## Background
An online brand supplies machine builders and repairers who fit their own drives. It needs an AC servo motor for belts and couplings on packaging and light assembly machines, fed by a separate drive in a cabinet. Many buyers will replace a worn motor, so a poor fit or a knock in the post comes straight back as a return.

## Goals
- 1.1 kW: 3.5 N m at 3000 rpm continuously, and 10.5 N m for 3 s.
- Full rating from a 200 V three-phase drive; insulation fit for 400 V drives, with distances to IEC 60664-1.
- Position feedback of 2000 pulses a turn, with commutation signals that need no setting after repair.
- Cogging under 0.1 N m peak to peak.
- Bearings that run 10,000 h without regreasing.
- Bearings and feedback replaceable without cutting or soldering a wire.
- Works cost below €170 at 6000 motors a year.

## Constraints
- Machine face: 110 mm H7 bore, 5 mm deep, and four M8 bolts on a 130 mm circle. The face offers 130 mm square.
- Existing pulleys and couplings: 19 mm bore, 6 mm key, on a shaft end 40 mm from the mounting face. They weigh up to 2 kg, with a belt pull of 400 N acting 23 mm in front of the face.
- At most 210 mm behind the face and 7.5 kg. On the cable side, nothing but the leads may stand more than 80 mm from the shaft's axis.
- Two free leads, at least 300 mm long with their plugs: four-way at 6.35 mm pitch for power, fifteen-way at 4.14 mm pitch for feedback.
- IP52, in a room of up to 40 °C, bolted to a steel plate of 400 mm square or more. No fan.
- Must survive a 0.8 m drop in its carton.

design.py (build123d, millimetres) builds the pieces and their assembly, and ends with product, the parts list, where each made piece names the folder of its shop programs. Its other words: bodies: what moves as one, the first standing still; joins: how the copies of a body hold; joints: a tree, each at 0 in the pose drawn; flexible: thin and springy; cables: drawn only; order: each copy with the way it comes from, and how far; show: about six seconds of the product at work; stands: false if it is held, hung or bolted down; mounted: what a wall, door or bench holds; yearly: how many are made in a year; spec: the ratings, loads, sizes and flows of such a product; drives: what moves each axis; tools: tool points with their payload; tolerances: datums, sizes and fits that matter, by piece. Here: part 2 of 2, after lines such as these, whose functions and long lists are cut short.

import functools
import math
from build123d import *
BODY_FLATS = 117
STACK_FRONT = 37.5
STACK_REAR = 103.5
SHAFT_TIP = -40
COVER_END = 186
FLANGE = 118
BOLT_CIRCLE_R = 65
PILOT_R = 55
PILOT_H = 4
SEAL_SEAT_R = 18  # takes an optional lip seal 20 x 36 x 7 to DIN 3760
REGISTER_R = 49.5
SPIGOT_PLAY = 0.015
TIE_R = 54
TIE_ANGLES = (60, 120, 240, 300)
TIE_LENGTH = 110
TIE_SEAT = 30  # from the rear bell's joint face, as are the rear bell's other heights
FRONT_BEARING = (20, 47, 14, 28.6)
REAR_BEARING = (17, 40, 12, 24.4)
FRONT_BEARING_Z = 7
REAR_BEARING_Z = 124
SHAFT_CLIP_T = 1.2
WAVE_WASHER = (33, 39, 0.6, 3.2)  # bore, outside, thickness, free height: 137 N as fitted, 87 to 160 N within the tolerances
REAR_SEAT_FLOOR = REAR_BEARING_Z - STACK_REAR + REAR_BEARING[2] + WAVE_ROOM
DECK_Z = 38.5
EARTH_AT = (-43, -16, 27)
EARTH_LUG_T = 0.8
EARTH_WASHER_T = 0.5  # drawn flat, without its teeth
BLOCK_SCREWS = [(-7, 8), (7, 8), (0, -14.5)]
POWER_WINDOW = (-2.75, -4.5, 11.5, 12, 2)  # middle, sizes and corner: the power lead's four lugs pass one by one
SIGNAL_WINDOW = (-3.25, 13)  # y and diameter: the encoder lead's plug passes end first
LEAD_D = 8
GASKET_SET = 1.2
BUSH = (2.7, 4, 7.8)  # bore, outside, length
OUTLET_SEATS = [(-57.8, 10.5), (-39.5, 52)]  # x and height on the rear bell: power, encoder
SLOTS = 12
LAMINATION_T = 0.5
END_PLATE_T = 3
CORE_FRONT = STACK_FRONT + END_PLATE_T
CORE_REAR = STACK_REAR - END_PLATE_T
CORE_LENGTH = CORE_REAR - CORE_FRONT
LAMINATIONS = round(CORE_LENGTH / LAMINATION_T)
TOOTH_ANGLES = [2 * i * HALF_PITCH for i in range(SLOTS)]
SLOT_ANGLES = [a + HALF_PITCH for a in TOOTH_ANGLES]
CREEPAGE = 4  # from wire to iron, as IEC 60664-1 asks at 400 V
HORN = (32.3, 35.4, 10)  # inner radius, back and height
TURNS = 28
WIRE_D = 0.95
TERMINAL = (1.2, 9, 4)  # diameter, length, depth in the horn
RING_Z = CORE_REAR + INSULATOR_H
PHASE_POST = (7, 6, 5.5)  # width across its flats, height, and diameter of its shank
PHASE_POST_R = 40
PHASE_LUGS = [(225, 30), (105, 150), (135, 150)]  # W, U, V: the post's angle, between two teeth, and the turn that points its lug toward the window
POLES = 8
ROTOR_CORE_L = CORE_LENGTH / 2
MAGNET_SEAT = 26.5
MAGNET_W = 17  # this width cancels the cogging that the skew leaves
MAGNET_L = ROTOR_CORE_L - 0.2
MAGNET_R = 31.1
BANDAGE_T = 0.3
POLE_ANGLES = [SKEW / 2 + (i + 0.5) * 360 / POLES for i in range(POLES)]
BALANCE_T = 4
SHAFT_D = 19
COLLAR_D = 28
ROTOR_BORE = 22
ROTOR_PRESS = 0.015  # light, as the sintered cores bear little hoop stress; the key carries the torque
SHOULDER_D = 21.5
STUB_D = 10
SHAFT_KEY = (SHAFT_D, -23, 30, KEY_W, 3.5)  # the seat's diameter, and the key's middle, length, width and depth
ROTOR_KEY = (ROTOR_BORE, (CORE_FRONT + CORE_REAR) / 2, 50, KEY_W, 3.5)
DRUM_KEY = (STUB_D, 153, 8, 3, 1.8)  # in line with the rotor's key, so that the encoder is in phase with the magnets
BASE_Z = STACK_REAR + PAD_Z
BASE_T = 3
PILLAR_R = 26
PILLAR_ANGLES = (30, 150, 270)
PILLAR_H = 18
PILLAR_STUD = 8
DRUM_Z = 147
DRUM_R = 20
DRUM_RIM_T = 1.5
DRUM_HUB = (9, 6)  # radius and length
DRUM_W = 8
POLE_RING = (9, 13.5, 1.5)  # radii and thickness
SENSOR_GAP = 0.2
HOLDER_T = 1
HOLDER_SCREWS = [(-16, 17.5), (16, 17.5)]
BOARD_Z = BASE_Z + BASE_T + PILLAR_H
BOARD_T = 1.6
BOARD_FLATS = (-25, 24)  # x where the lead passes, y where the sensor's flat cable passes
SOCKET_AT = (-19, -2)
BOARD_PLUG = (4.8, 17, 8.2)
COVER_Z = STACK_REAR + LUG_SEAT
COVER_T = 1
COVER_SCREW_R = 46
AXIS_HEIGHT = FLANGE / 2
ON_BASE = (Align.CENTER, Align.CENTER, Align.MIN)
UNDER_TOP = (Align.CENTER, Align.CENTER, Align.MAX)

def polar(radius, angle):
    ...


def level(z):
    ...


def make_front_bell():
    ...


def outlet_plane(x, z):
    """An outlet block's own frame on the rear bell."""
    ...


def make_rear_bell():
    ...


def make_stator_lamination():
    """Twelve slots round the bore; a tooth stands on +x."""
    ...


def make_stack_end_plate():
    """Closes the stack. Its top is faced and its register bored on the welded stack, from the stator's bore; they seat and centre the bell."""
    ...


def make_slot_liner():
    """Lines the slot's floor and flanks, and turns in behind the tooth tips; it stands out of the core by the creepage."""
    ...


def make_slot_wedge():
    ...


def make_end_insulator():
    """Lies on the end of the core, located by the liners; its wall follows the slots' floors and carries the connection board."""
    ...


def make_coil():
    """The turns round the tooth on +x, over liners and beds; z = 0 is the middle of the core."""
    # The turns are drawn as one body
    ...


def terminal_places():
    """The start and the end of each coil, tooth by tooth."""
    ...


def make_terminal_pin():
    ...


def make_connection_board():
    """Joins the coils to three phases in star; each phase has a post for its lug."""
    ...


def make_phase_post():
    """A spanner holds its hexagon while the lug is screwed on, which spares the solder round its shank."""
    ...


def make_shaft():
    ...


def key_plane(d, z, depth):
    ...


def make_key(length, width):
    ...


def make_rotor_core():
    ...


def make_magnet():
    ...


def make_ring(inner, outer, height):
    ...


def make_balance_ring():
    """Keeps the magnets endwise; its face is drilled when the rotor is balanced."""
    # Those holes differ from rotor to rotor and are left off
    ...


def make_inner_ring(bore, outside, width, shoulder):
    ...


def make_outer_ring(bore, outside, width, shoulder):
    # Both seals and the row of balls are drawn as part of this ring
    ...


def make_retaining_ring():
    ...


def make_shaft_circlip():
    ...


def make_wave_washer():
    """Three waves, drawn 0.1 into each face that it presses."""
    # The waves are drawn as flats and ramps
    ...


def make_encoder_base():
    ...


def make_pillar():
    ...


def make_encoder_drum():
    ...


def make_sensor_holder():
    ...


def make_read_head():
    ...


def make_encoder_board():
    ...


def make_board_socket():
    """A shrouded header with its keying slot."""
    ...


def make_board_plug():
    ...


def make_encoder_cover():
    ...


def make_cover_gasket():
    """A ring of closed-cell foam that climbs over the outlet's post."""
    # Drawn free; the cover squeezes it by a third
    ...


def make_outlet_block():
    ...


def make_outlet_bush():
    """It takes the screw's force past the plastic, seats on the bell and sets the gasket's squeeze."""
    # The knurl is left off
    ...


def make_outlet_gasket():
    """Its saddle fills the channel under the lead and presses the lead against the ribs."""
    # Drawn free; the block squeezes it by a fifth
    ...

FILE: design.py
def make_earth_lug():
    with BuildPart() as lug:
        with BuildSketch():
            Circle(4)
            Rectangle(3.6, 12, align=(Align.CENTER, Align.MIN))
            Circle(4.3 / 2, mode=Mode.SUBTRACT)
        extrude(amount=EARTH_LUG_T)
        with BuildSketch(Plane.XZ.offset(-7)):
            with Locations((0, 1.9)):
                Circle(1.8)
                Circle(1, mode=Mode.SUBTRACT)
        extrude(amount=-5)
    return lug.part


def make_lead_plug(columns, rows, pitch, length):
    """A MATE-N-LOK cap: the wires enter its cells at y = 0, a shroud takes the mating plug, and each side has a wing."""
    # The contacts are left off
    width, height = columns * pitch + 2, rows * pitch + 2
    with BuildPart() as plug:
        Box(width, length, height, align=(Align.CENTER, Align.MIN, Align.MIN))
        fillet(plug.edges().filter_by(Axis.Y), 0.8)
        with BuildSketch(Plane.XZ):
            with Locations((0, height / 2)):
                with GridLocations(pitch, pitch, columns, rows):
                    Circle(pitch * 0.3)
        extrude(amount=-length, mode=Mode.SUBTRACT)
        with Locations((0, length, height / 2)):
            Box(width - 1.8, length, height - 1.8, mode=Mode.SUBTRACT)
        # Grooves between the cells
        with Locations([(0, 1.5, z) for z in (0, height)]):
            with GridLocations(pitch, 0, columns - 1, 1):
                Box(1, length / 2 - 2.5, 1.6, align=(Align.CENTER, Align.MIN, Align.CENTER), mode=Mode.SUBTRACT)
        with BuildSketch(level(height / 2)):
            x = width / 2
            Polygon((x - 0.5, 2), (x + 0.8, 2), (x + 3, length / 3), (x + 3, length / 2), (x + 1.2, length / 2 + 1), (x + 1.2, length), (x - 0.5, length), align=None)
            mirror(about=Plane.YZ)
        extrude(amount=2.6, both=True)
    return plug.part


def make_cap_screw(d, length, head, key):
    with BuildPart() as screw:
        Cylinder(head / 2, d, align=ON_BASE)
        Cylinder(d / 2, length, align=UNDER_TOP)
        chamfer([screw.edges().sort_by(Axis.Z)[i] for i in (0, -1)], d / 10)
        with BuildSketch(level(d)):
            RegularPolygon(key / 2, 6, major_radius=False)
        extrude(amount=-0.55 * d, mode=Mode.SUBTRACT)
    return screw.part


def make_pan_screw(d, length, head, height):
    with BuildPart() as screw:
        Cylinder(head / 2, height, align=ON_BASE)
        fillet(screw.edges().sort_by(Axis.Z)[-1], height / 2)
        Cylinder(d / 2, length, align=UNDER_TOP)
        chamfer(screw.edges().sort_by(Axis.Z)[0], d / 10)
        with BuildSketch(level(height)):
            Rectangle(d, d / 4)
            Rectangle(d / 4, d)
        extrude(amount=-0.6 * height, mode=Mode.SUBTRACT)
    return screw.part


def make_set_screw(d, length):
    with BuildPart() as screw:
        Cylinder(d / 2, length, align=UNDER_TOP)
        chamfer(screw.edges().sort_by(Axis.Z)[0], d / 8)
        with BuildSketch():
            RegularPolygon(d / 4, 6, major_radius=False)
        extrude(amount=-d / 2, mode=Mode.SUBTRACT)
    return screw.part


MOTOR = Location((0, 0, AXIS_HEIGHT), (-90, 0, 0))
OVER = Rot(0, 180, 0)
OUTLETS = [MOTOR * Pos(0, 0, STACK_REAR) * outlet_plane(x, z).location for x, z in OUTLET_SEATS]
POWER_PLUG = (4, 1, 6.35, 27)  # columns, rows, pitch, length
ENCODER_PLUG = (5, 3, 4.14, 23)
POWER_PLUG_AT = Location((82, 124, 0), (0, 0, 90))
ENCODER_PLUG_AT = Location((105, 91, 0), (0, 0, 105))
CORE_PLACES = [Pos(0, 0, CORE_FRONT), Pos(0, 0, CORE_REAR) * OVER]
STACK_ENDS = [MOTOR * Pos(0, 0, CORE_FRONT) * Rot(180, 0, 0), MOTOR * Pos(0, 0, CORE_REAR)]
WINDOW_AT = MOTOR * Pos(OUTLET_SEATS[0][0], -POWER_WINDOW[1], RING_Z + BOARD_T)
PHASE_POSTS = [MOTOR * Pos(*polar(PHASE_POST_R, a), RING_Z + BOARD_T) * Rot(0, 0, turn) for a, turn in PHASE_LUGS]


def at(z, angle=0, radius=0):
    return MOTOR * Rot(0, 0, angle) * Pos(radius, 0, z)


def fitted_key(d, middle, length, width, depth):
    return MOTOR * key_plane(d, middle, depth).location * make_key(length, width)


if __name__ == "__main__":
    lamination, end_plate, liner, wedge = make_stator_lamination(), make_stack_end_plate(), make_slot_liner(), make_slot_wedge()
    insulator, coil, core, magnet, balance_ring = make_end_insulator(), make_coil(), make_rotor_core(), make_magnet(), make_balance_ring()
    block, block_gasket, bush, pillar, terminal = make_outlet_block(), make_outlet_gasket(), make_outlet_bush(), make_pillar(), make_terminal_pin()
    tie_bolt, block_screw, cover_screw = make_cap_screw(5, TIE_LENGTH, 8.5, 4), make_cap_screw(2.5, 12, 4.5, 2), make_cap_screw(3, 6, 5.5, 2.5)
    screw_m3x6, screw_m3x4 = make_pan_screw(3, 6, 5.6, 2.4), make_pan_screw(3, 4, 5.6, 2.4)
    phase_post, phase_lug, phase_screw = make_phase_post(), make_earth_lug(), make_pan_screw(4, 6, 8, 3.1)
    assembly = Compound(children=[
        at(0) * make_front_bell(),  # Front bell-1
        at(STACK_REAR) * make_rear_bell(),  # Rear bell-1
        *[place * end_plate for place in STACK_ENDS],  # Stack end plate
        *[at(CORE_FRONT + i * LAMINATION_T) * lamination for i in range(LAMINATIONS)],  # Stator lamination
        *[at(CORE_FRONT - CREEPAGE, a) * liner for a in SLOT_ANGLES],  # Slot liner
        *[at(CORE_FRONT - CREEPAGE, a) * wedge for a in SLOT_ANGLES],  # Slot wedge
        *[place * insulator for place in STACK_ENDS],  # End insulator
        *[at(CORE_FRONT + CORE_LENGTH / 2, a) * coil for a in TOOTH_ANGLES],  # Stator coil
        *[at(CORE_REAR + HORN[2] - TERMINAL[2]) * place * terminal for place in terminal_places()],  # Terminal pin
        at(RING_Z) * make_connection_board(),  # Connection board-1
        *[place * phase_post for place in PHASE_POSTS],  # Phase post
        *[place * Pos(0, 0, PHASE_POST[1]) * phase_lug for place in PHASE_POSTS],  # Phase lug
        *[place * Pos(0, 0, PHASE_POST[1] + EARTH_LUG_T) * phase_screw for place in PHASE_POSTS],  # Phase screw, thread lock
        *[at(STACK_REAR + TIE_SEAT, a, TIE_R) * tie_bolt for a in TIE_ANGLES],  # Tie bolt, thread lock
        at(0) * make_shaft(),  # Shaft-1
        fitted_key(*SHAFT_KEY),  # Shaft key-1
        fitted_key(*ROTOR_KEY),  # Rotor key-1
        fitted_key(*DRUM_KEY),  # Drum key-1
        *[MOTOR * place * core for place in CORE_PLACES],  # Rotor core
        *[MOTOR * place * Rot(0, 0, a) * Pos(0, 0, ROTOR_CORE_L / 2) * magnet for place in CORE_PLACES for a in POLE_ANGLES],  # Rotor magnet
        at(CORE_FRONT) * make_ring(MAGNET_R, MAGNET_R + BANDAGE_T, CORE_LENGTH),  # Rotor bandage-1
        *[at(z) * balance_ring for z in (CORE_FRONT - BALANCE_T, CORE_REAR)],  # Balance ring
        at(FRONT_BEARING_Z) * make_inner_ring(*FRONT_BEARING),  # Front bearing inner ring-1
        at(FRONT_BEARING_Z) * make_outer_ring(*FRONT_BEARING),  # Front bearing outer ring-1
        at(FRONT_BEARING_Z + FRONT_BEARING[2]) * make_retaining_ring(),  # Retaining ring-1
        at(FRONT_BEARING_Z - SHAFT_CLIP_T) * make_shaft_circlip(),  # Shaft circlip-1
        at(REAR_BEARING_Z) * make_inner_ring(*REAR_BEARING),  # Rear bearing inner ring-1
        at(REAR_BEARING_Z) * make_outer_ring(*REAR_BEARING),  # Rear bearing outer ring-1
        at(REAR_BEARING_Z + REAR_BEARING[2]) * make_wave_washer(),  # Wave washer-1
        at(STACK_REAR) * Pos(EARTH_AT) * OVER * make_earth_lug(),  # Earth lug-1
        at(STACK_REAR - EARTH_LUG_T) * Pos(EARTH_AT) * OVER * make_ring(4.3 / 2, 4, EARTH_WASHER_T),  # Earth washer-1
        at(STACK_REAR - EARTH_LUG_T - EARTH_WASHER_T) * Pos(EARTH_AT) * OVER * make_pan_screw(4, 6, 8, 3.1),  # Earth screw-1
        at(BASE_Z) * make_encoder_base(),  # Encoder base-1
        *[at(BASE_Z + BASE_T, a, PILLAR_R) * pillar for a in PILLAR_ANGLES],  # Board pillar, thread lock
        at(DRUM_Z) * make_encoder_drum(),  # Encoder drum-1
        at(DRUM_Z + DRUM_HUB[1]) * make_ring(DRUM_R - DRUM_RIM_T, DRUM_R, DRUM_W),  # Encoder track ring-1
        at(DRUM_Z + DRUM_HUB[1] + DRUM_W) * make_ring(*POLE_RING),  # Encoder pole ring-1
        at(DRUM_Z + DRUM_HUB[1] / 2, 0, STUB_D / 2 + 4 - 0.01) * Rot(0, 90, 0) * make_set_screw(3, 4),  # Drum set screw, thread lock-1
        at(BASE_Z + BASE_T) * make_sensor_holder(),  # Sensor holder-1
        at(DRUM_Z + DRUM_HUB[1]) * Pos(0, DRUM_R + SENSOR_GAP) * make_read_head(),  # Encoder read head-1
        *[at(BASE_Z + BASE_T + HOLDER_T) * Pos(x, y) * screw_m3x4 for x, y in HOLDER_SCREWS],  # Holder screw, thread lock
        at(BOARD_Z) * make_encoder_board(),  # Encoder board-1
        *[at(BOARD_Z + BOARD_T, a, PILLAR_R) * screw_m3x6 for a in PILLAR_ANGLES],  # Board screw, thread lock
        at(BOARD_Z + BOARD_T) * Pos(SOCKET_AT) * make_board_socket(),  # Board socket-1
        at(BOARD_Z + BOARD_T + 1.5) * Pos(SOCKET_AT) * make_board_plug(),  # Board plug-1
        at(STACK_REAR + DECK_Z) * make_cover_gasket(),  # Cover gasket-1
        at(COVER_Z) * make_encoder_cover(),  # Encoder cover-1
        *[at(COVER_Z + COVER_T, a, COVER_SCREW_R) * cover_screw for a in TIE_ANGLES],  # Cover screw, thread lock
        *[seat * block_gasket for seat in OUTLETS],  # Outlet gasket
        *[seat * Pos(0, 0, GASKET_SET) * block for seat in OUTLETS],  # Outlet block
        *[seat * Pos(x, y) * bush for seat in OUTLETS for x, y in BLOCK_SCREWS],  # Outlet bush
        *[seat * Pos(x, y, BUSH[2]) * block_screw for seat in OUTLETS for x, y in BLOCK_SCREWS],  # Outlet screw, thread lock
        POWER_PLUG_AT * make_lead_plug(*POWER_PLUG),  # Power plug-1
        ENCODER_PLUG_AT * make_lead_plug(*ENCODER_PLUG),  # Encoder plug-1
    ])


def copies(name, count):
    return [f"{name}-{i + 1}" for i in range(count)]


def spot(place, x=0, y=0, z=0):
    return [round(v, 2) for v in (place * Pos(x, y, z)).position]


def heading(place, x=0, y=0, z=0):
    return (place * Pos(x, y, z)).position - place.position


def wire(d, finish, stations):
    """A cable on the frame through stations of a point and a heading."""
    return {"d": d, "finish": finish, "through": [["frame", list(point), [round(v, 3) for v in Vector(way).normalized()]] for point, way in stations]}


def cable(d, finish, points):
    """A cable that heads, at each point, from the point before to the one after."""
    ends = [points[0], *points, points[-1]]
    return wire(d, finish, [(point, Vector(*b) - Vector(*a)) for a, point, b in zip(ends, points, ends[2:])])


def coil_end(place):
    """From the coil's head over the horn to its terminal pin."""
    top = CORE_REAR + HORN[2] + WIRE_D / 2 + 0.1
    return [(spot(at(top - 1.2) * place, 4.6), heading(MOTOR * place, -1, 0, 0.6)), (spot(at(top) * place, TERMINAL[0] / 2), heading(MOTOR * place, -1))]


def to_plug(lead, tail, place, plug, index, curl=None):
    """A core from the end of its lead's sleeve into its contact; at curl it has turned toward the plug."""
    columns, _, pitch, _ = plug
    x, z = (index % columns - (columns - 1) / 2) * pitch, (index // columns + 0.5) * pitch + 1
    turned = [((curl[0], round(curl[1] + x / 4, 2), round(curl[2] + z / 4, 2)), (-1, -0.3, 0))] if curl else []
    return [(tail, Vector(*tail) - Vector(*lead[-1])), *turned, *[(spot(place, x, y, z), heading(place, y=1)) for y in (-1, 5)]]


def through_outlet(seat, x, w):
    """An encoder core from the end of its lead's sheath, round the bend in the outlet block and into the window."""
    return [(spot(seat, x, 4.5, w), heading(seat, y=-1)), (spot(seat, x, SIGNAL_WINDOW[0] - w, -7.5), heading(seat, z=-1))]


def to_winding(post, y, x, w):
    """A phase core from the end of the power lead's sheath through the window into the lug on its post."""
    return [(spot(POWER, x, 5, w), heading(POWER, y=-1)), *[(spot(WINDOW_AT, depth, y, 2.2), RIGHT) for depth in (2, 5)],
            *[(spot(post, 0, reach, PHASE_POST[1] + 1.9), heading(post, y=-1)) for reach in (13, 10)]]


def to_board(y):
    """An encoder core from the window up through the board's notch and over into the plug."""
    rise, top = BOARD_FLATS[0] - 4.5, BOARD_Z + BOARD_T + 1.5 + BOARD_PLUG[2]
    half = (SOCKET_AT[0] - rise) / 2
    return [(spot(at(BOARD_Z + 1), rise, (y - SIGNAL_WINDOW[0]) / 2), heading(MOTOR, y=(y + SIGNAL_WINDOW[0]) / 20, z=1)), (spot(at(top), rise, y), REAR),
            (spot(at(top + half), rise + half, y), RIGHT), (spot(at(top), SOCKET_AT[0], y), FRONT), (spot(at(top - 2.5), SOCKET_AT[0], y), FRONT)]


FRONT, REAR, LEFT, RIGHT, BELOW = [0, -1, 0], [0, 1, 0], [-1, 0, 0], [1, 0, 0], [0, 0, -1]
POWER, SIGNAL = [seat * Pos(0, 0, GASKET_SET + LEAD_D / 2) for seat in OUTLETS]
POWER_LEAD = [spot(POWER, 0, 4), spot(POWER, 0, 15), (-65, 114, 94), (-57, 119, 116), (-36, 128, 134), (-6, 136, 133), (25, 136, 120), (59, 138, 93), (94, 139, 56), (110, 135, 29), (111, 127, 11)]
SIGNAL_LEAD = [spot(SIGNAL, 0, 4), spot(SIGNAL, 0, 15), (-46, 152, 93), (-42, 145, 115), (-29, 135, 140), (-12, 126, 153), (6, 116, 150), (24, 110, 131), (49, 112, 101), (72, 113, 74), (101, 115, 43), (123, 115, 21)]
POWER_TAIL, SIGNAL_TAIL = (103, 123, 5), (129, 108, 11)
# W, U, V: colour, y from the window's middle, and the core's place in the sheath
PHASES = [("black", -3, 0, -1.5), ("red", 0, 1.5, 0), ("white", 3, 0, 1.5)]
PAIRS = ("red", "black", "green", "white", "blue", "orange", "yellow", "brown")

LAMINATION_COPIES = copies("Stator lamination", LAMINATIONS)
STACK = ["Stack end plate-1", *LAMINATION_COPIES, "Stack end plate-2"]
SPIGOT_AT = polar(REGISTER_R - SPIGOT_PLAY, TIE_ANGLES[0])
TERMINALS = copies("Terminal pin", 2 * SLOTS)
BUSHES = copies("Outlet bush", 2 * len(BLOCK_SCREWS))
MAGNETS = copies("Rotor magnet", 2 * POLES)
MAGNET_WAYS = [spot(Rot(-90, 0, 0) * turn, *polar(1, a)) for turn in (Rot(0, 0, 0), OVER) for a in POLE_ANGLES]
ROTOR = ["Shaft-1", "Shaft key-1", "Rotor key-1", "Drum key-1", *copies("Rotor core", 2), *MAGNETS, "Rotor bandage-1", *copies("Balance ring", 2), "Front bearing inner ring-1", "Shaft circlip-1",
         "Rear bearing inner ring-1", "Encoder drum-1", "Encoder track ring-1", "Encoder pole ring-1", "Drum set screw, thread lock-1"]


def put(names, way=None, travel=0, **more):
    return {"put": [names] if isinstance(names, str) else names, **({"from": way, "travel": travel} if way else {}), **more}


def thread(d, pitch, start, end, male=False):
    return {"male": male, "d": d, "pitch": pitch, "from": [0, 0, start], "to": [0, 0, end]}


product = {
    "name": "AC servo motor, 1.1 kW, with magnetic encoder",
    "yearly": 6000,
    # What is named "thread lock" is a plain standard part, set with a medium-strength adhesive
    "pieces": {
        "Front bell": {"folder": "front_bell", "material": "aluminium A356", "finish": "cast aluminium"},
        "Rear bell": {"folder": "rear_bell", "material": "aluminium A380", "finish": "cast aluminium"},
        # Only the outside of the welded stack is painted, not each sheet
        "Stack end plate": {"folder": "stack_end_plate", "material": "steel DC01", "finish": "#24262c paint"},
        "Stator lamination": {"folder": "stator_lamination", "material": "electrical steel M400-50A", "finish": "#24262c paint"},
        "Slot liner": {"folder": "slot_liner", "material": "PET", "finish": "#efe9d2 plastic"},
        "Slot wedge": {"folder": "slot_wedge", "material": "PET", "finish": "#d8cfa8 plastic"},
        "End insulator": {"folder": "end_insulator", "material": "PBT-GF30 V0", "finish": "#e4dcb8 plastic"},
        "Stator coil": {"bought": f"enamelled copper wire {WIRE_D} mm, grade 2, class F, {TURNS} turns needle-wound on the tooth", "material": "copper", "finish": "copper", "grams": 31},
        "Terminal pin": {"bought": f"coil former pin {TERMINAL[0]} x {TERMINAL[1]}, tinned", "material": "brass", "finish": "tin", "grams": 0.09},
        # It stands in the coils' heat: FR4 with a glass transition of 170 C, marked at each post with its core's colour
        "Connection board": {"folder": "connection_board", "material": "FR4", "finish": "green"},
        "Phase post": {"bought": f"hexagon solder post M4 x {PHASE_POST[1]}, female, with a shank for a {BOARD_T} mm board, tinned", "material": "brass", "finish": "tin", "grams": 1.7,
                       "threads": [thread(4, 0.7, PHASE_POST[1], 0)]},
        "Phase lug": {"bought": "crimp ring terminal M4, 1.5 mm2, tinned", "material": "copper", "finish": "tin", "grams": 0.7},
        "Phase screw, thread lock": {"bought": "ISO7045 M4x6"},
        "Tie bolt, thread lock": {"bought": f"ISO4762 M5x{TIE_LENGTH}", "finish": "blackened steel"},  # tightened to 2.5 N m
        "Shaft": {"folder": "shaft", "material": "steel C45", "finish": "steel"},
        "Shaft key": {"bought": f"parallel key DIN 6885 A 6 x 6 x {SHAFT_KEY[2]}", "material": "steel C45", "finish": "steel", "grams": 8},
        "Rotor key": {"bought": f"parallel key DIN 6885 A 6 x 6 x {ROTOR_KEY[2]}", "material": "steel C45", "finish": "steel", "grams": 14},
        "Drum key": {"bought": f"parallel key DIN 6885 A 3 x 3 x {DRUM_KEY[2]}", "material": "steel C45", "finish": "steel", "grams": 0.5},
        "Rotor core": {"folder": "rotor_core", "material": "sintered steel", "finish": "steel"},
        "Rotor magnet": {"bought": f"NdFeB N42SH segment magnet {MAGNET_W} x {MAGNET_R - MAGNET_SEAT:g} x {MAGNET_L:g}, nickel-plated", "material": "NdFeB", "finish": "nickel", "grams": 16},
        # The tape's turns are drawn as one tube
        "Rotor bandage": {"bought": "glass-fibre banding tape in epoxy, 0.3 mm", "material": "glass fibre", "finish": "#b9b07a plastic", "grams": 6},
        "Balance ring": {"folder": "balance_ring", "material": "aluminium 5052-H32", "finish": "aluminium"},
        # Both bearings are of the kind 2RS C3, sealed and greased for life, and named by their size alone
        "Front bearing inner ring": {"bought": "BEARING 6204"},
        "Front bearing outer ring": {"bought": "BEARING 6204"},
        "Retaining ring": {"bought": "circlip for a bore DIN 472 47 x 1.75", "material": "spring steel", "finish": "blackened steel", "grams": 7, "flexible": True},
        "Shaft circlip": {"bought": "circlip for a shaft DIN 471 20 x 1.2", "material": "spring steel", "finish": "blackened steel", "grams": 1.3, "flexible": True},
        "Rear bearing inner ring": {"bought": "BEARING 6203"},
        "Rear bearing outer ring": {"bought": "BEARING 6203"},
        "Wave washer": {"bought": "wave spring washer {} x {} x {} for bearing 6203, free height {}".format(*WAVE_WASHER), "material": "spring steel", "finish": "blackened steel", "grams": 1.6, "flexible": True},
        "Earth lug": {"bought": "crimp ring terminal M4, 1.5 mm2, tinned", "material": "copper", "finish": "tin", "grams": 0.7},
        "Earth washer": {"bought": "serrated lock washer DIN 6798 A 4.3", "material": "spring steel", "finish": "zinc steel", "grams": 0.1},
        "Earth screw": {"bought": "ISO7045 M4x6"},
        "Encoder base": {"folder": "encoder_base", "material": "steel DC01", "finish": "zinc steel"},
        "Board pillar, thread lock": {"bought": f"hexagon spacer M3 x {PILLAR_H}, male and female, nickel-plated", "material": "brass", "finish": "nickel", "grams": 4,
                         "threads": [thread(3, 0.5, 0, -PILLAR_STUD, True), thread(3, 0.5, PILLAR_H, PILLAR_H - 8)]},
        "Encoder drum": {"folder": "encoder_drum", "material": "aluminium 6061-T6", "finish": "aluminium"},
        # Both rings are glued on blank and magnetised on the drum, on an arbor with its key: their poles and the index stand to the keyway
        "Encoder track ring": {"bought": "bonded ferrite encoder ring 37 x 40 x 8, magnetised on the drum from its keyway: 250 poles and index track", "material": "bonded ferrite", "finish": "#4a3a32 plastic", "grams": 5},
        "Encoder pole ring": {"bought": "bonded NdFeB ring magnet 18 x 27 x 1.5, magnetised on the drum from its keyway: 8 poles on the face", "material": "NdFeB", "finish": "dark grey plastic", "grams": 3},
        "Drum set screw, thread lock": {"bought": "ISO4026 M3x4"},
        "Sensor holder": {"folder": "sensor_holder", "material": "brass C260", "finish": "brass"},
        "Encoder read head": {"bought": "magnetoresistive encoder read head, 0.5 mm pole pitch, sine, cosine and index, 5 V, with flat cable", "material": "ceramic", "finish": "black plastic", "grams": 0.6},
        "Holder screw, thread lock": {"bought": "ISO7045 M3x4"},
        "Encoder board": {"folder": "encoder_board", "material": "FR4", "finish": "green"},
        "Board screw, thread lock": {"bought": "ISO7045 M3x6"},
        "Board socket": {"bought": "Molex Milli-Grid header 87831-1620, 16 pins, 2 A, 105 C", "material": "PA6-GF30 V0", "finish": "black plastic", "grams": 0.8},
        "Board plug": {"bought": "Molex Milli-Grid plug housing 51110-1651 with crimp contacts, 2 A, 105 C", "material": "PBT-GF30 V0", "finish": "dark grey plastic", "grams": 0.8},
        "Cover gasket": {"folder": "cover_gasket", "material": "foam", "finish": "black rubber"},
        "Encoder cover": {"folder": "encoder_cover", "material": "steel DC01", "finish": "black paint"},
        "Cover screw, thread lock": {"bought": "ISO4762 M3x6", "finish": "blackened steel"},
        "Outlet gasket": {"folder": "outlet_gasket", "material": "rubber NBR", "finish": "black rubber"},
        "Outlet block": {"folder": "outlet_block", "material": "PA6-GF30 V0", "finish": "black plastic"},
        "Outlet bush": {"bought": "knurled compression limiter for M2.5, {} x {} x {}, heat-set".format(*BUSH), "material": "brass", "finish": "brass", "grams": 0.45},
        "Outlet screw, thread lock": {"bought": "ISO4762 M2.5x12", "finish": "blackened steel"},  # tightened to 0.4 N m
        "Power plug": {"bought": "Universal MATE-N-LOK cap, 4 pins, 600 V 15 A", "material": "PA6", "finish": "#e9e6d6 plastic", "grams": 6},
        "Encoder plug": {"bought": "Mini-Universal MATE-N-LOK cap, 15 pins, 5 A", "material": "PA6", "finish": "#e9e6d6 plastic", "grams": 7},
    },
    "bodies": {"frame": ["Front bell-1"], "rotor": ROTOR},
    "joins": [
        # Four laser seams run from end plate to end plate, flush in the bottoms of the corner flutes
        # They hold the stack and earth every sheet: the plates' bare faces are bolted to the bells, and the rear bell has the earth lug
        *[[a, b, "weld"] for a, b in zip(STACK, STACK[1:])],
        *[[c, LAMINATION_COPIES[LAMINATIONS // 2], "glue"] for c in copies("Slot liner", SLOTS)],
        *[[a, b, "glue"] for a, b in zip(copies("Slot wedge", SLOTS), copies("Slot liner", SLOTS))],
        ["End insulator-1", LAMINATION_COPIES[0], "glue"], ["End insulator-2", LAMINATION_COPIES[-1], "glue"],
        *[[c, "End insulator-2", "glue"] for c in copies("Stator coil", SLOTS)],
        *[[c, "End insulator-2", "glue"] for c in TERMINALS],  # set in epoxy before winding, as a press fit would split the horns
        *[[c, "Connection board-1", "solder"] for c in (*TERMINALS, *copies("Phase post", 3))],
        *[[c, f"Outlet block-{i // len(BLOCK_SCREWS) + 1}", "press"] for i, c in enumerate(BUSHES)],
        *[[c, "Shaft-1", "press"] for c in ("Shaft key-1", "Rotor key-1", "Drum key-1", *copies("Rotor core", 2), "Front bearing inner ring-1", "Rear bearing inner ring-1")],
        *[[a, b, "glue"] for a, b in zip(copies("Balance ring", 2), copies("Rotor core", 2))],
        *[[c, f"Rotor core-{i // POLES + 1}", "glue"] for i, c in enumerate(MAGNETS)],
        ["Rotor bandage-1", MAGNETS[0], "glue"],  # it is cured onto all sixteen magnets
        ["Retaining ring-1", "Front bell-1", "snap"], ["Shaft circlip-1", "Shaft-1", "snap"],
        ["Encoder track ring-1", "Encoder drum-1", "glue"], ["Encoder pole ring-1", "Encoder drum-1", "glue"],
        ["Encoder read head-1", "Sensor holder-1", "glue"],
        ["Board socket-1", "Encoder board-1", "solder"],
        ["Board plug-1", "Board socket-1", "press"],  # plugged in by hand and held by its contacts
    ],
    "joints": [{"name": "shaft", "type": "hinge", "on": "frame", "moves": "rotor", "at": [0, 0, AXIS_HEIGHT], "axis": FRONT}],
    # All twelve coils drive both cores and their magnets; the speed is the rated one, of about 4000 rpm at most
    "drives": [{"joint": "shaft", "by": ["Stator coil-1", "Rotor core-1"], "rated": 3.5, "peak": 10.5, "speed": 3000 * 6, "brake": False}],
    "tools": [{"on": "Shaft-1", "at": [0, SHAFT_KEY[1], AXIS_HEIGHT], "payload_kg": 2}],  # a pulley or coupling, estimated
    # Rails, both from the drive in the cabinet, which also holds the stop circuit:
    #   motor: three phases, 4.8 A rated, 14.4 A peak for 3 s; power plug, four cores of 0.75 mm2 for 150 C; U red, V white, W black, earth green.
    #     The back voltage is 148 V at 3000 rpm, so a 200 V drive gives full speed; the insulation is for drives up to 400 V.
    #     The phases end in lugs on the connection board, which leads each through four coils in series to the star point.
    #     Earth ends on its lug in the rear bell. It is cut longer than drawn, so that it is the longest core and would part last.
    #   encoder: 5 V, 250 mA; encoder plug, seven pairs and a shield; board plug; A, B, Z, U, V, W return as RS-422 pairs.
    #     The read head reaches the board by its flat cable; the three pole sensors are on the board. No brake, no fan.
    "cables": [
        cable(LEAD_D, "black rubber", POWER_LEAD),
        cable(LEAD_D, "black rubber", SIGNAL_LEAD),
        # A shrink sleeve covers the end of each sheath and necks down onto the cores
        *[cable(LEAD_D + 1, finish, lead[-2:]) for lead, finish in ((POWER_LEAD, "black rubber"), (SIGNAL_LEAD, "dark grey rubber"))],
        cable(6, "black rubber", [POWER_LEAD[-1], POWER_TAIL]),
        cable(7, "dark grey rubber", [SIGNAL_LEAD[-1], SIGNAL_TAIL]),
        *[wire(1.9, f"{colour} plastic", to_plug(POWER_LEAD, POWER_TAIL, POWER_PLUG_AT, POWER_PLUG, i)) for i, colour in enumerate(("red", "white", "black", "green"))],
        *[wire(1.1, f"{PAIRS[i % 8]} plastic", to_plug(SIGNAL_LEAD, SIGNAL_TAIL, ENCODER_PLUG_AT, ENCODER_PLUG, i, (124, 99, 1))) for i in range(15)],
        *[wire(1.8, f"{colour} plastic", to_winding(post, *place)) for post, (colour, *place) in zip(PHASE_POSTS, PHASES)],
        wire(1.8, "green plastic", [(spot(POWER, -1.5, 5), heading(POWER, y=-1)), (spot(WINDOW_AT, 1.8, 3.4, 6.4), RIGHT), (spot(WINDOW_AT, 8.8, 3.4, 7), heading(MOTOR, 1, -0.1, 0.4)),
                                    *[(spot(at(STACK_REAR - 1.9) * Pos(EARTH_AT), 0, y), heading(MOTOR, y=-1)) for y in (13, 10)]]),
        *[wire(WIRE_D, "copper", coil_end(place)) for place in terminal_places()],
        *[wire(1.3, f"{colour} plastic", through_outlet(SIGNAL, (i % 4 - 1.5) * 1.4, (i // 4 - 0.5) * 1.6) + to_board(SOCKET_AT[1] + 2 * i - 7)) for i, colour in enumerate(PAIRS)],
        cable(0.3, "#c8862a plastic", [spot(at(z), 0, y) for y, z in ((22, BOARD_Z - 3), (24, BOARD_Z - 1.5), (26.5, BOARD_Z + 0.8), (25, BOARD_Z + 2.5), (22, BOARD_Z + 2.2))]),
    ],
    "order": [
        {"group": "terminals", "steps": [put("End insulator-2"), put(TERMINALS, REAR, 10)]},
        {"group": "connection", "steps": [put("Connection board-1"), put(copies("Phase post", 3), REAR, 10)]},
        {"group": "stator", "steps": [
            # The stack is pressed and welded on a mandrel; on that mandrel both registers are bored and it is faced to length
            put(STACK[0]), *[put(c, REAR, 5) for c in STACK[1:]],
            put(copies("Slot liner", SLOTS), REAR, 75), put("End insulator-1", FRONT, 15), put("@terminals", REAR, 15),
            put(copies("Stator coil", SLOTS), in_place="wound"), put(copies("Slot wedge", SLOTS), REAR, 85), put("@connection", REAR, 10)]},

        {"group": "rotor", "steps": [
            put("Shaft-1"), put("Balance ring-1", REAR, 130), put("Rotor key-1", BELOW, 10), put("Rotor core-1", REAR, 125), put("Rotor core-2", REAR, 95),
            *[put(c, way, 10) for c, way in zip(MAGNETS, MAGNET_WAYS)],
            put("Balance ring-2", REAR, 65), put("Rotor bandage-1", in_place="wound"), put(["Rear bearing inner ring-1", "Rear bearing outer ring-1"], REAR, 40)]},
        # The power lead is a finished harness: its inner end passes gasket and window, and its earth lug is screwed into the loose bell
        {"group": "rear bell", "steps": [put("Rear bell-1"), put("Earth lug-1", FRONT, 35), put("Earth washer-1", FRONT, 35), put("Earth screw-1", FRONT, 45), put("Wave washer-1", FRONT, 45)]},
        {"group": "drum", "steps": [put("Encoder drum-1"), put("Encoder track ring-1", REAR, 15), put("Encoder pole ring-1", REAR, 10)]},
        {"group": "sensor", "steps": [put("Sensor holder-1"), put("Encoder read head-1", REAR, 15)]},
        *[{"group": f"outlet {i + 1}", "steps": [put(f"Outlet block-{i + 1}"), put(BUSHES[3 * i:3 * i + 3], RIGHT, 10)]} for i in range(2)],
        {"group": "board", "steps": [put("Encoder board-1"), put("Board socket-1", REAR, 10)]},
        put("Front bell-1"), put(["Front bearing inner ring-1", "Front bearing outer ring-1"], REAR, 40), put("Retaining ring-1", REAR, 25),
        put("@rotor", REAR, 90), put("Shaft circlip-1", FRONT, 50),
        # The magnets pull hard: a press holds the shaft between its centre holes, and lowers the stator on two guide rods in the tie holes
        put("@stator", REAR, 150),
        # The rear bell stands open beside the stator, on its outlet side, while the phases are screwed on
        put(copies("Phase lug", 3), REAR, 50), put(copies("Phase screw, thread lock", 3), REAR, 50),
        put("@rear bell", REAR, 70), put(copies("Tie bolt, thread lock", 4), REAR, 140),
        # The encoder lead's plug is passed through gasket and window now, end first, and waits beside the post
        put("Encoder base-1", REAR, 35), put(copies("Board pillar, thread lock", 3), REAR, 35),
        put("Drum key-1", BELOW, 10), put("@drum", REAR, 30), put("Drum set screw, thread lock-1", RIGHT, 10),
        # The read head is slid against a gauge foil on the drum, and only then screwed down
        put("@sensor", path=[[0, 0, -8], [0, 30, 0]]), put(copies("Holder screw, thread lock", 2), REAR, 30),
        put("@board", REAR, 15), put(copies("Board screw, thread lock", 3), REAR, 15), put("Board plug-1", REAR, 10),
        put(copies("Outlet gasket", 2), LEFT, 25), put("@outlet 1", LEFT, 25), put("@outlet 2", LEFT, 25), put(copies("Outlet screw, thread lock", 6), LEFT, 25),
        put("Cover gasket-1", REAR, 40), put("Encoder cover-1", REAR, 45), put(copies("Cover screw, thread lock", 4), REAR, 50),
        put("Shaft key-1", BELOW, 10),
        put(["Power plug-1", "Encoder plug-1"], [0, 0, 1], 20),  # they come crimped on their leads
    ],
    "show": [{"move": {"shaft": 90}, "seconds": 0.8}, {"move": {"shaft": 180}, "seconds": 0.8}, {"move": {"shaft": 1260}, "seconds": 2.6}, {"move": {"shaft": 0}, "seconds": 2.2}],
    "tolerances": {
        "Front bell": {"general": "ISO 2768-mK", "datums": [[TIE_R + 3, 0, STACK_FRONT], [*SPIGOT_AT, STACK_FRONT + 1]],
                       "features": [{"at": [*SPIGOT_AT, STACK_FRONT + 1], "size": "js7"}, {"at": [PILOT_R, 0, -PILOT_H / 2], "size": "h7", "position": 0.05},
                                    {"at": [FRONT_BEARING[1] / 2, 0, FRONT_BEARING_Z + FRONT_BEARING[2] / 2], "size": "JS7", "position": 0.03, "ra": 0.8},
                                    {"at": [FRONT_BEARING[1] / 2 - 2, 0, FRONT_BEARING_Z], "place": 0.05}, {"at": [SEAL_SEAT_R, 0, 0], "size": "H8"}]},
        "Rear bell": {"general": "ISO 2768-mK", "datums": [[BODY_FLATS / 2 - 2, 0, 0], [*SPIGOT_AT, -1]],
                      "features": [{"at": [*SPIGOT_AT, -1], "size": "js7"}, {"at": [REAR_BEARING[1] / 2, 0, REAR_SEAT_FLOOR - 8], "size": "H7", "position": 0.03, "ra": 0.8},
                                   {"at": [REAR_BEARING[1] / 2 - 2, 0, REAR_SEAT_FLOOR], "place": 0.05}]},
        # On the welded stack: the register stands to the stator's bore, and each top face to the stack's middle, which gives 66 +-0.05 over both
        "Stack end plate": {"general": "ISO 2768-mK", "datums": [[TIE_R, 0, 0]],
                            "features": [{"at": [REGISTER_R, 0, END_PLATE_T / 2], "size": "H7", "position": 0.02}, {"at": [TIE_R, 0, END_PLATE_T], "place": 0.025}]},
        "Rotor core": {"general": "ISO 2768-mK", "datums": [[MAGNET_SEAT - 5, 0, 0], [ROTOR_BORE / 2, 0, ROTOR_CORE_L / 2]],
                       "features": [{"at": [ROTOR_BORE / 2, 0, ROTOR_CORE_L / 2], "size": "JS6"}]},
        "Shaft": {"general": "ISO 2768-mK", "datums": [[COLLAR_D / 2 - 2, 0, FRONT_BEARING_Z + FRONT_BEARING[2]], [FRONT_BEARING[0] / 2, 0, FRONT_BEARING_Z + FRONT_BEARING[2] / 2]],
                  "features": [{"at": [SHAFT_D / 2, 0, SHAFT_KEY[1]], "size": "h6", "position": 0.02, "ra": 0.8},
                               {"at": [(ROTOR_BORE + ROTOR_PRESS) / 2, 0, ROTOR_KEY[1]], "size": "js5", "position": 0.02},
                               {"at": [STUB_D / 2, 0, DRUM_KEY[1]], "size": "js6", "position": 0.015}, {"at": [SHOULDER_D / 2 - 1, 0, REAR_BEARING_Z], "place": 0.05},
                               *[{"at": [bearing[0] / 2, 0, z + bearing[2] / 2], "size": "js5", "ra": 0.4} for bearing, z in ((FRONT_BEARING, FRONT_BEARING_Z), (REAR_BEARING, REAR_BEARING_Z))]]},
        "Encoder drum": {"general": "ISO 2768-fK", "datums": [[DRUM_HUB[0] - 2, 0, 0], [-STUB_D / 2, 0, DRUM_HUB[1]]],
                         "features": [{"at": [-STUB_D / 2, 0, DRUM_HUB[1]], "size": "H7"}, {"at": [DRUM_R - DRUM_RIM_T, 0, DRUM_HUB[1] + DRUM_W / 2], "size": "js7", "position": 0.02}]},
    },
    "stands": False,
    "mounted": ["Front bell-1"],
    "spec": {
        "grams": 6000,
        "size": [None, COVER_END - SHAFT_TIP, FLANGE], "watts": 1100, "ip": 52, "rpm": 3000,
        "volts": 400,
        "ambient": 90,  # the air round the boards at rated load, in a room of 40 C, an estimate
        "mates": [["Front bell-1", f"PCD {2 * BOLT_CIRCLE_R}"]],
        "loads": [{"joint": "shaft", "newton_metres": 10.5}, {"on": "Shaft-1", "newtons": 400, "way": BELOW, "at": [0, SHAFT_KEY[1], AXIS_HEIGHT]}],
    },
}
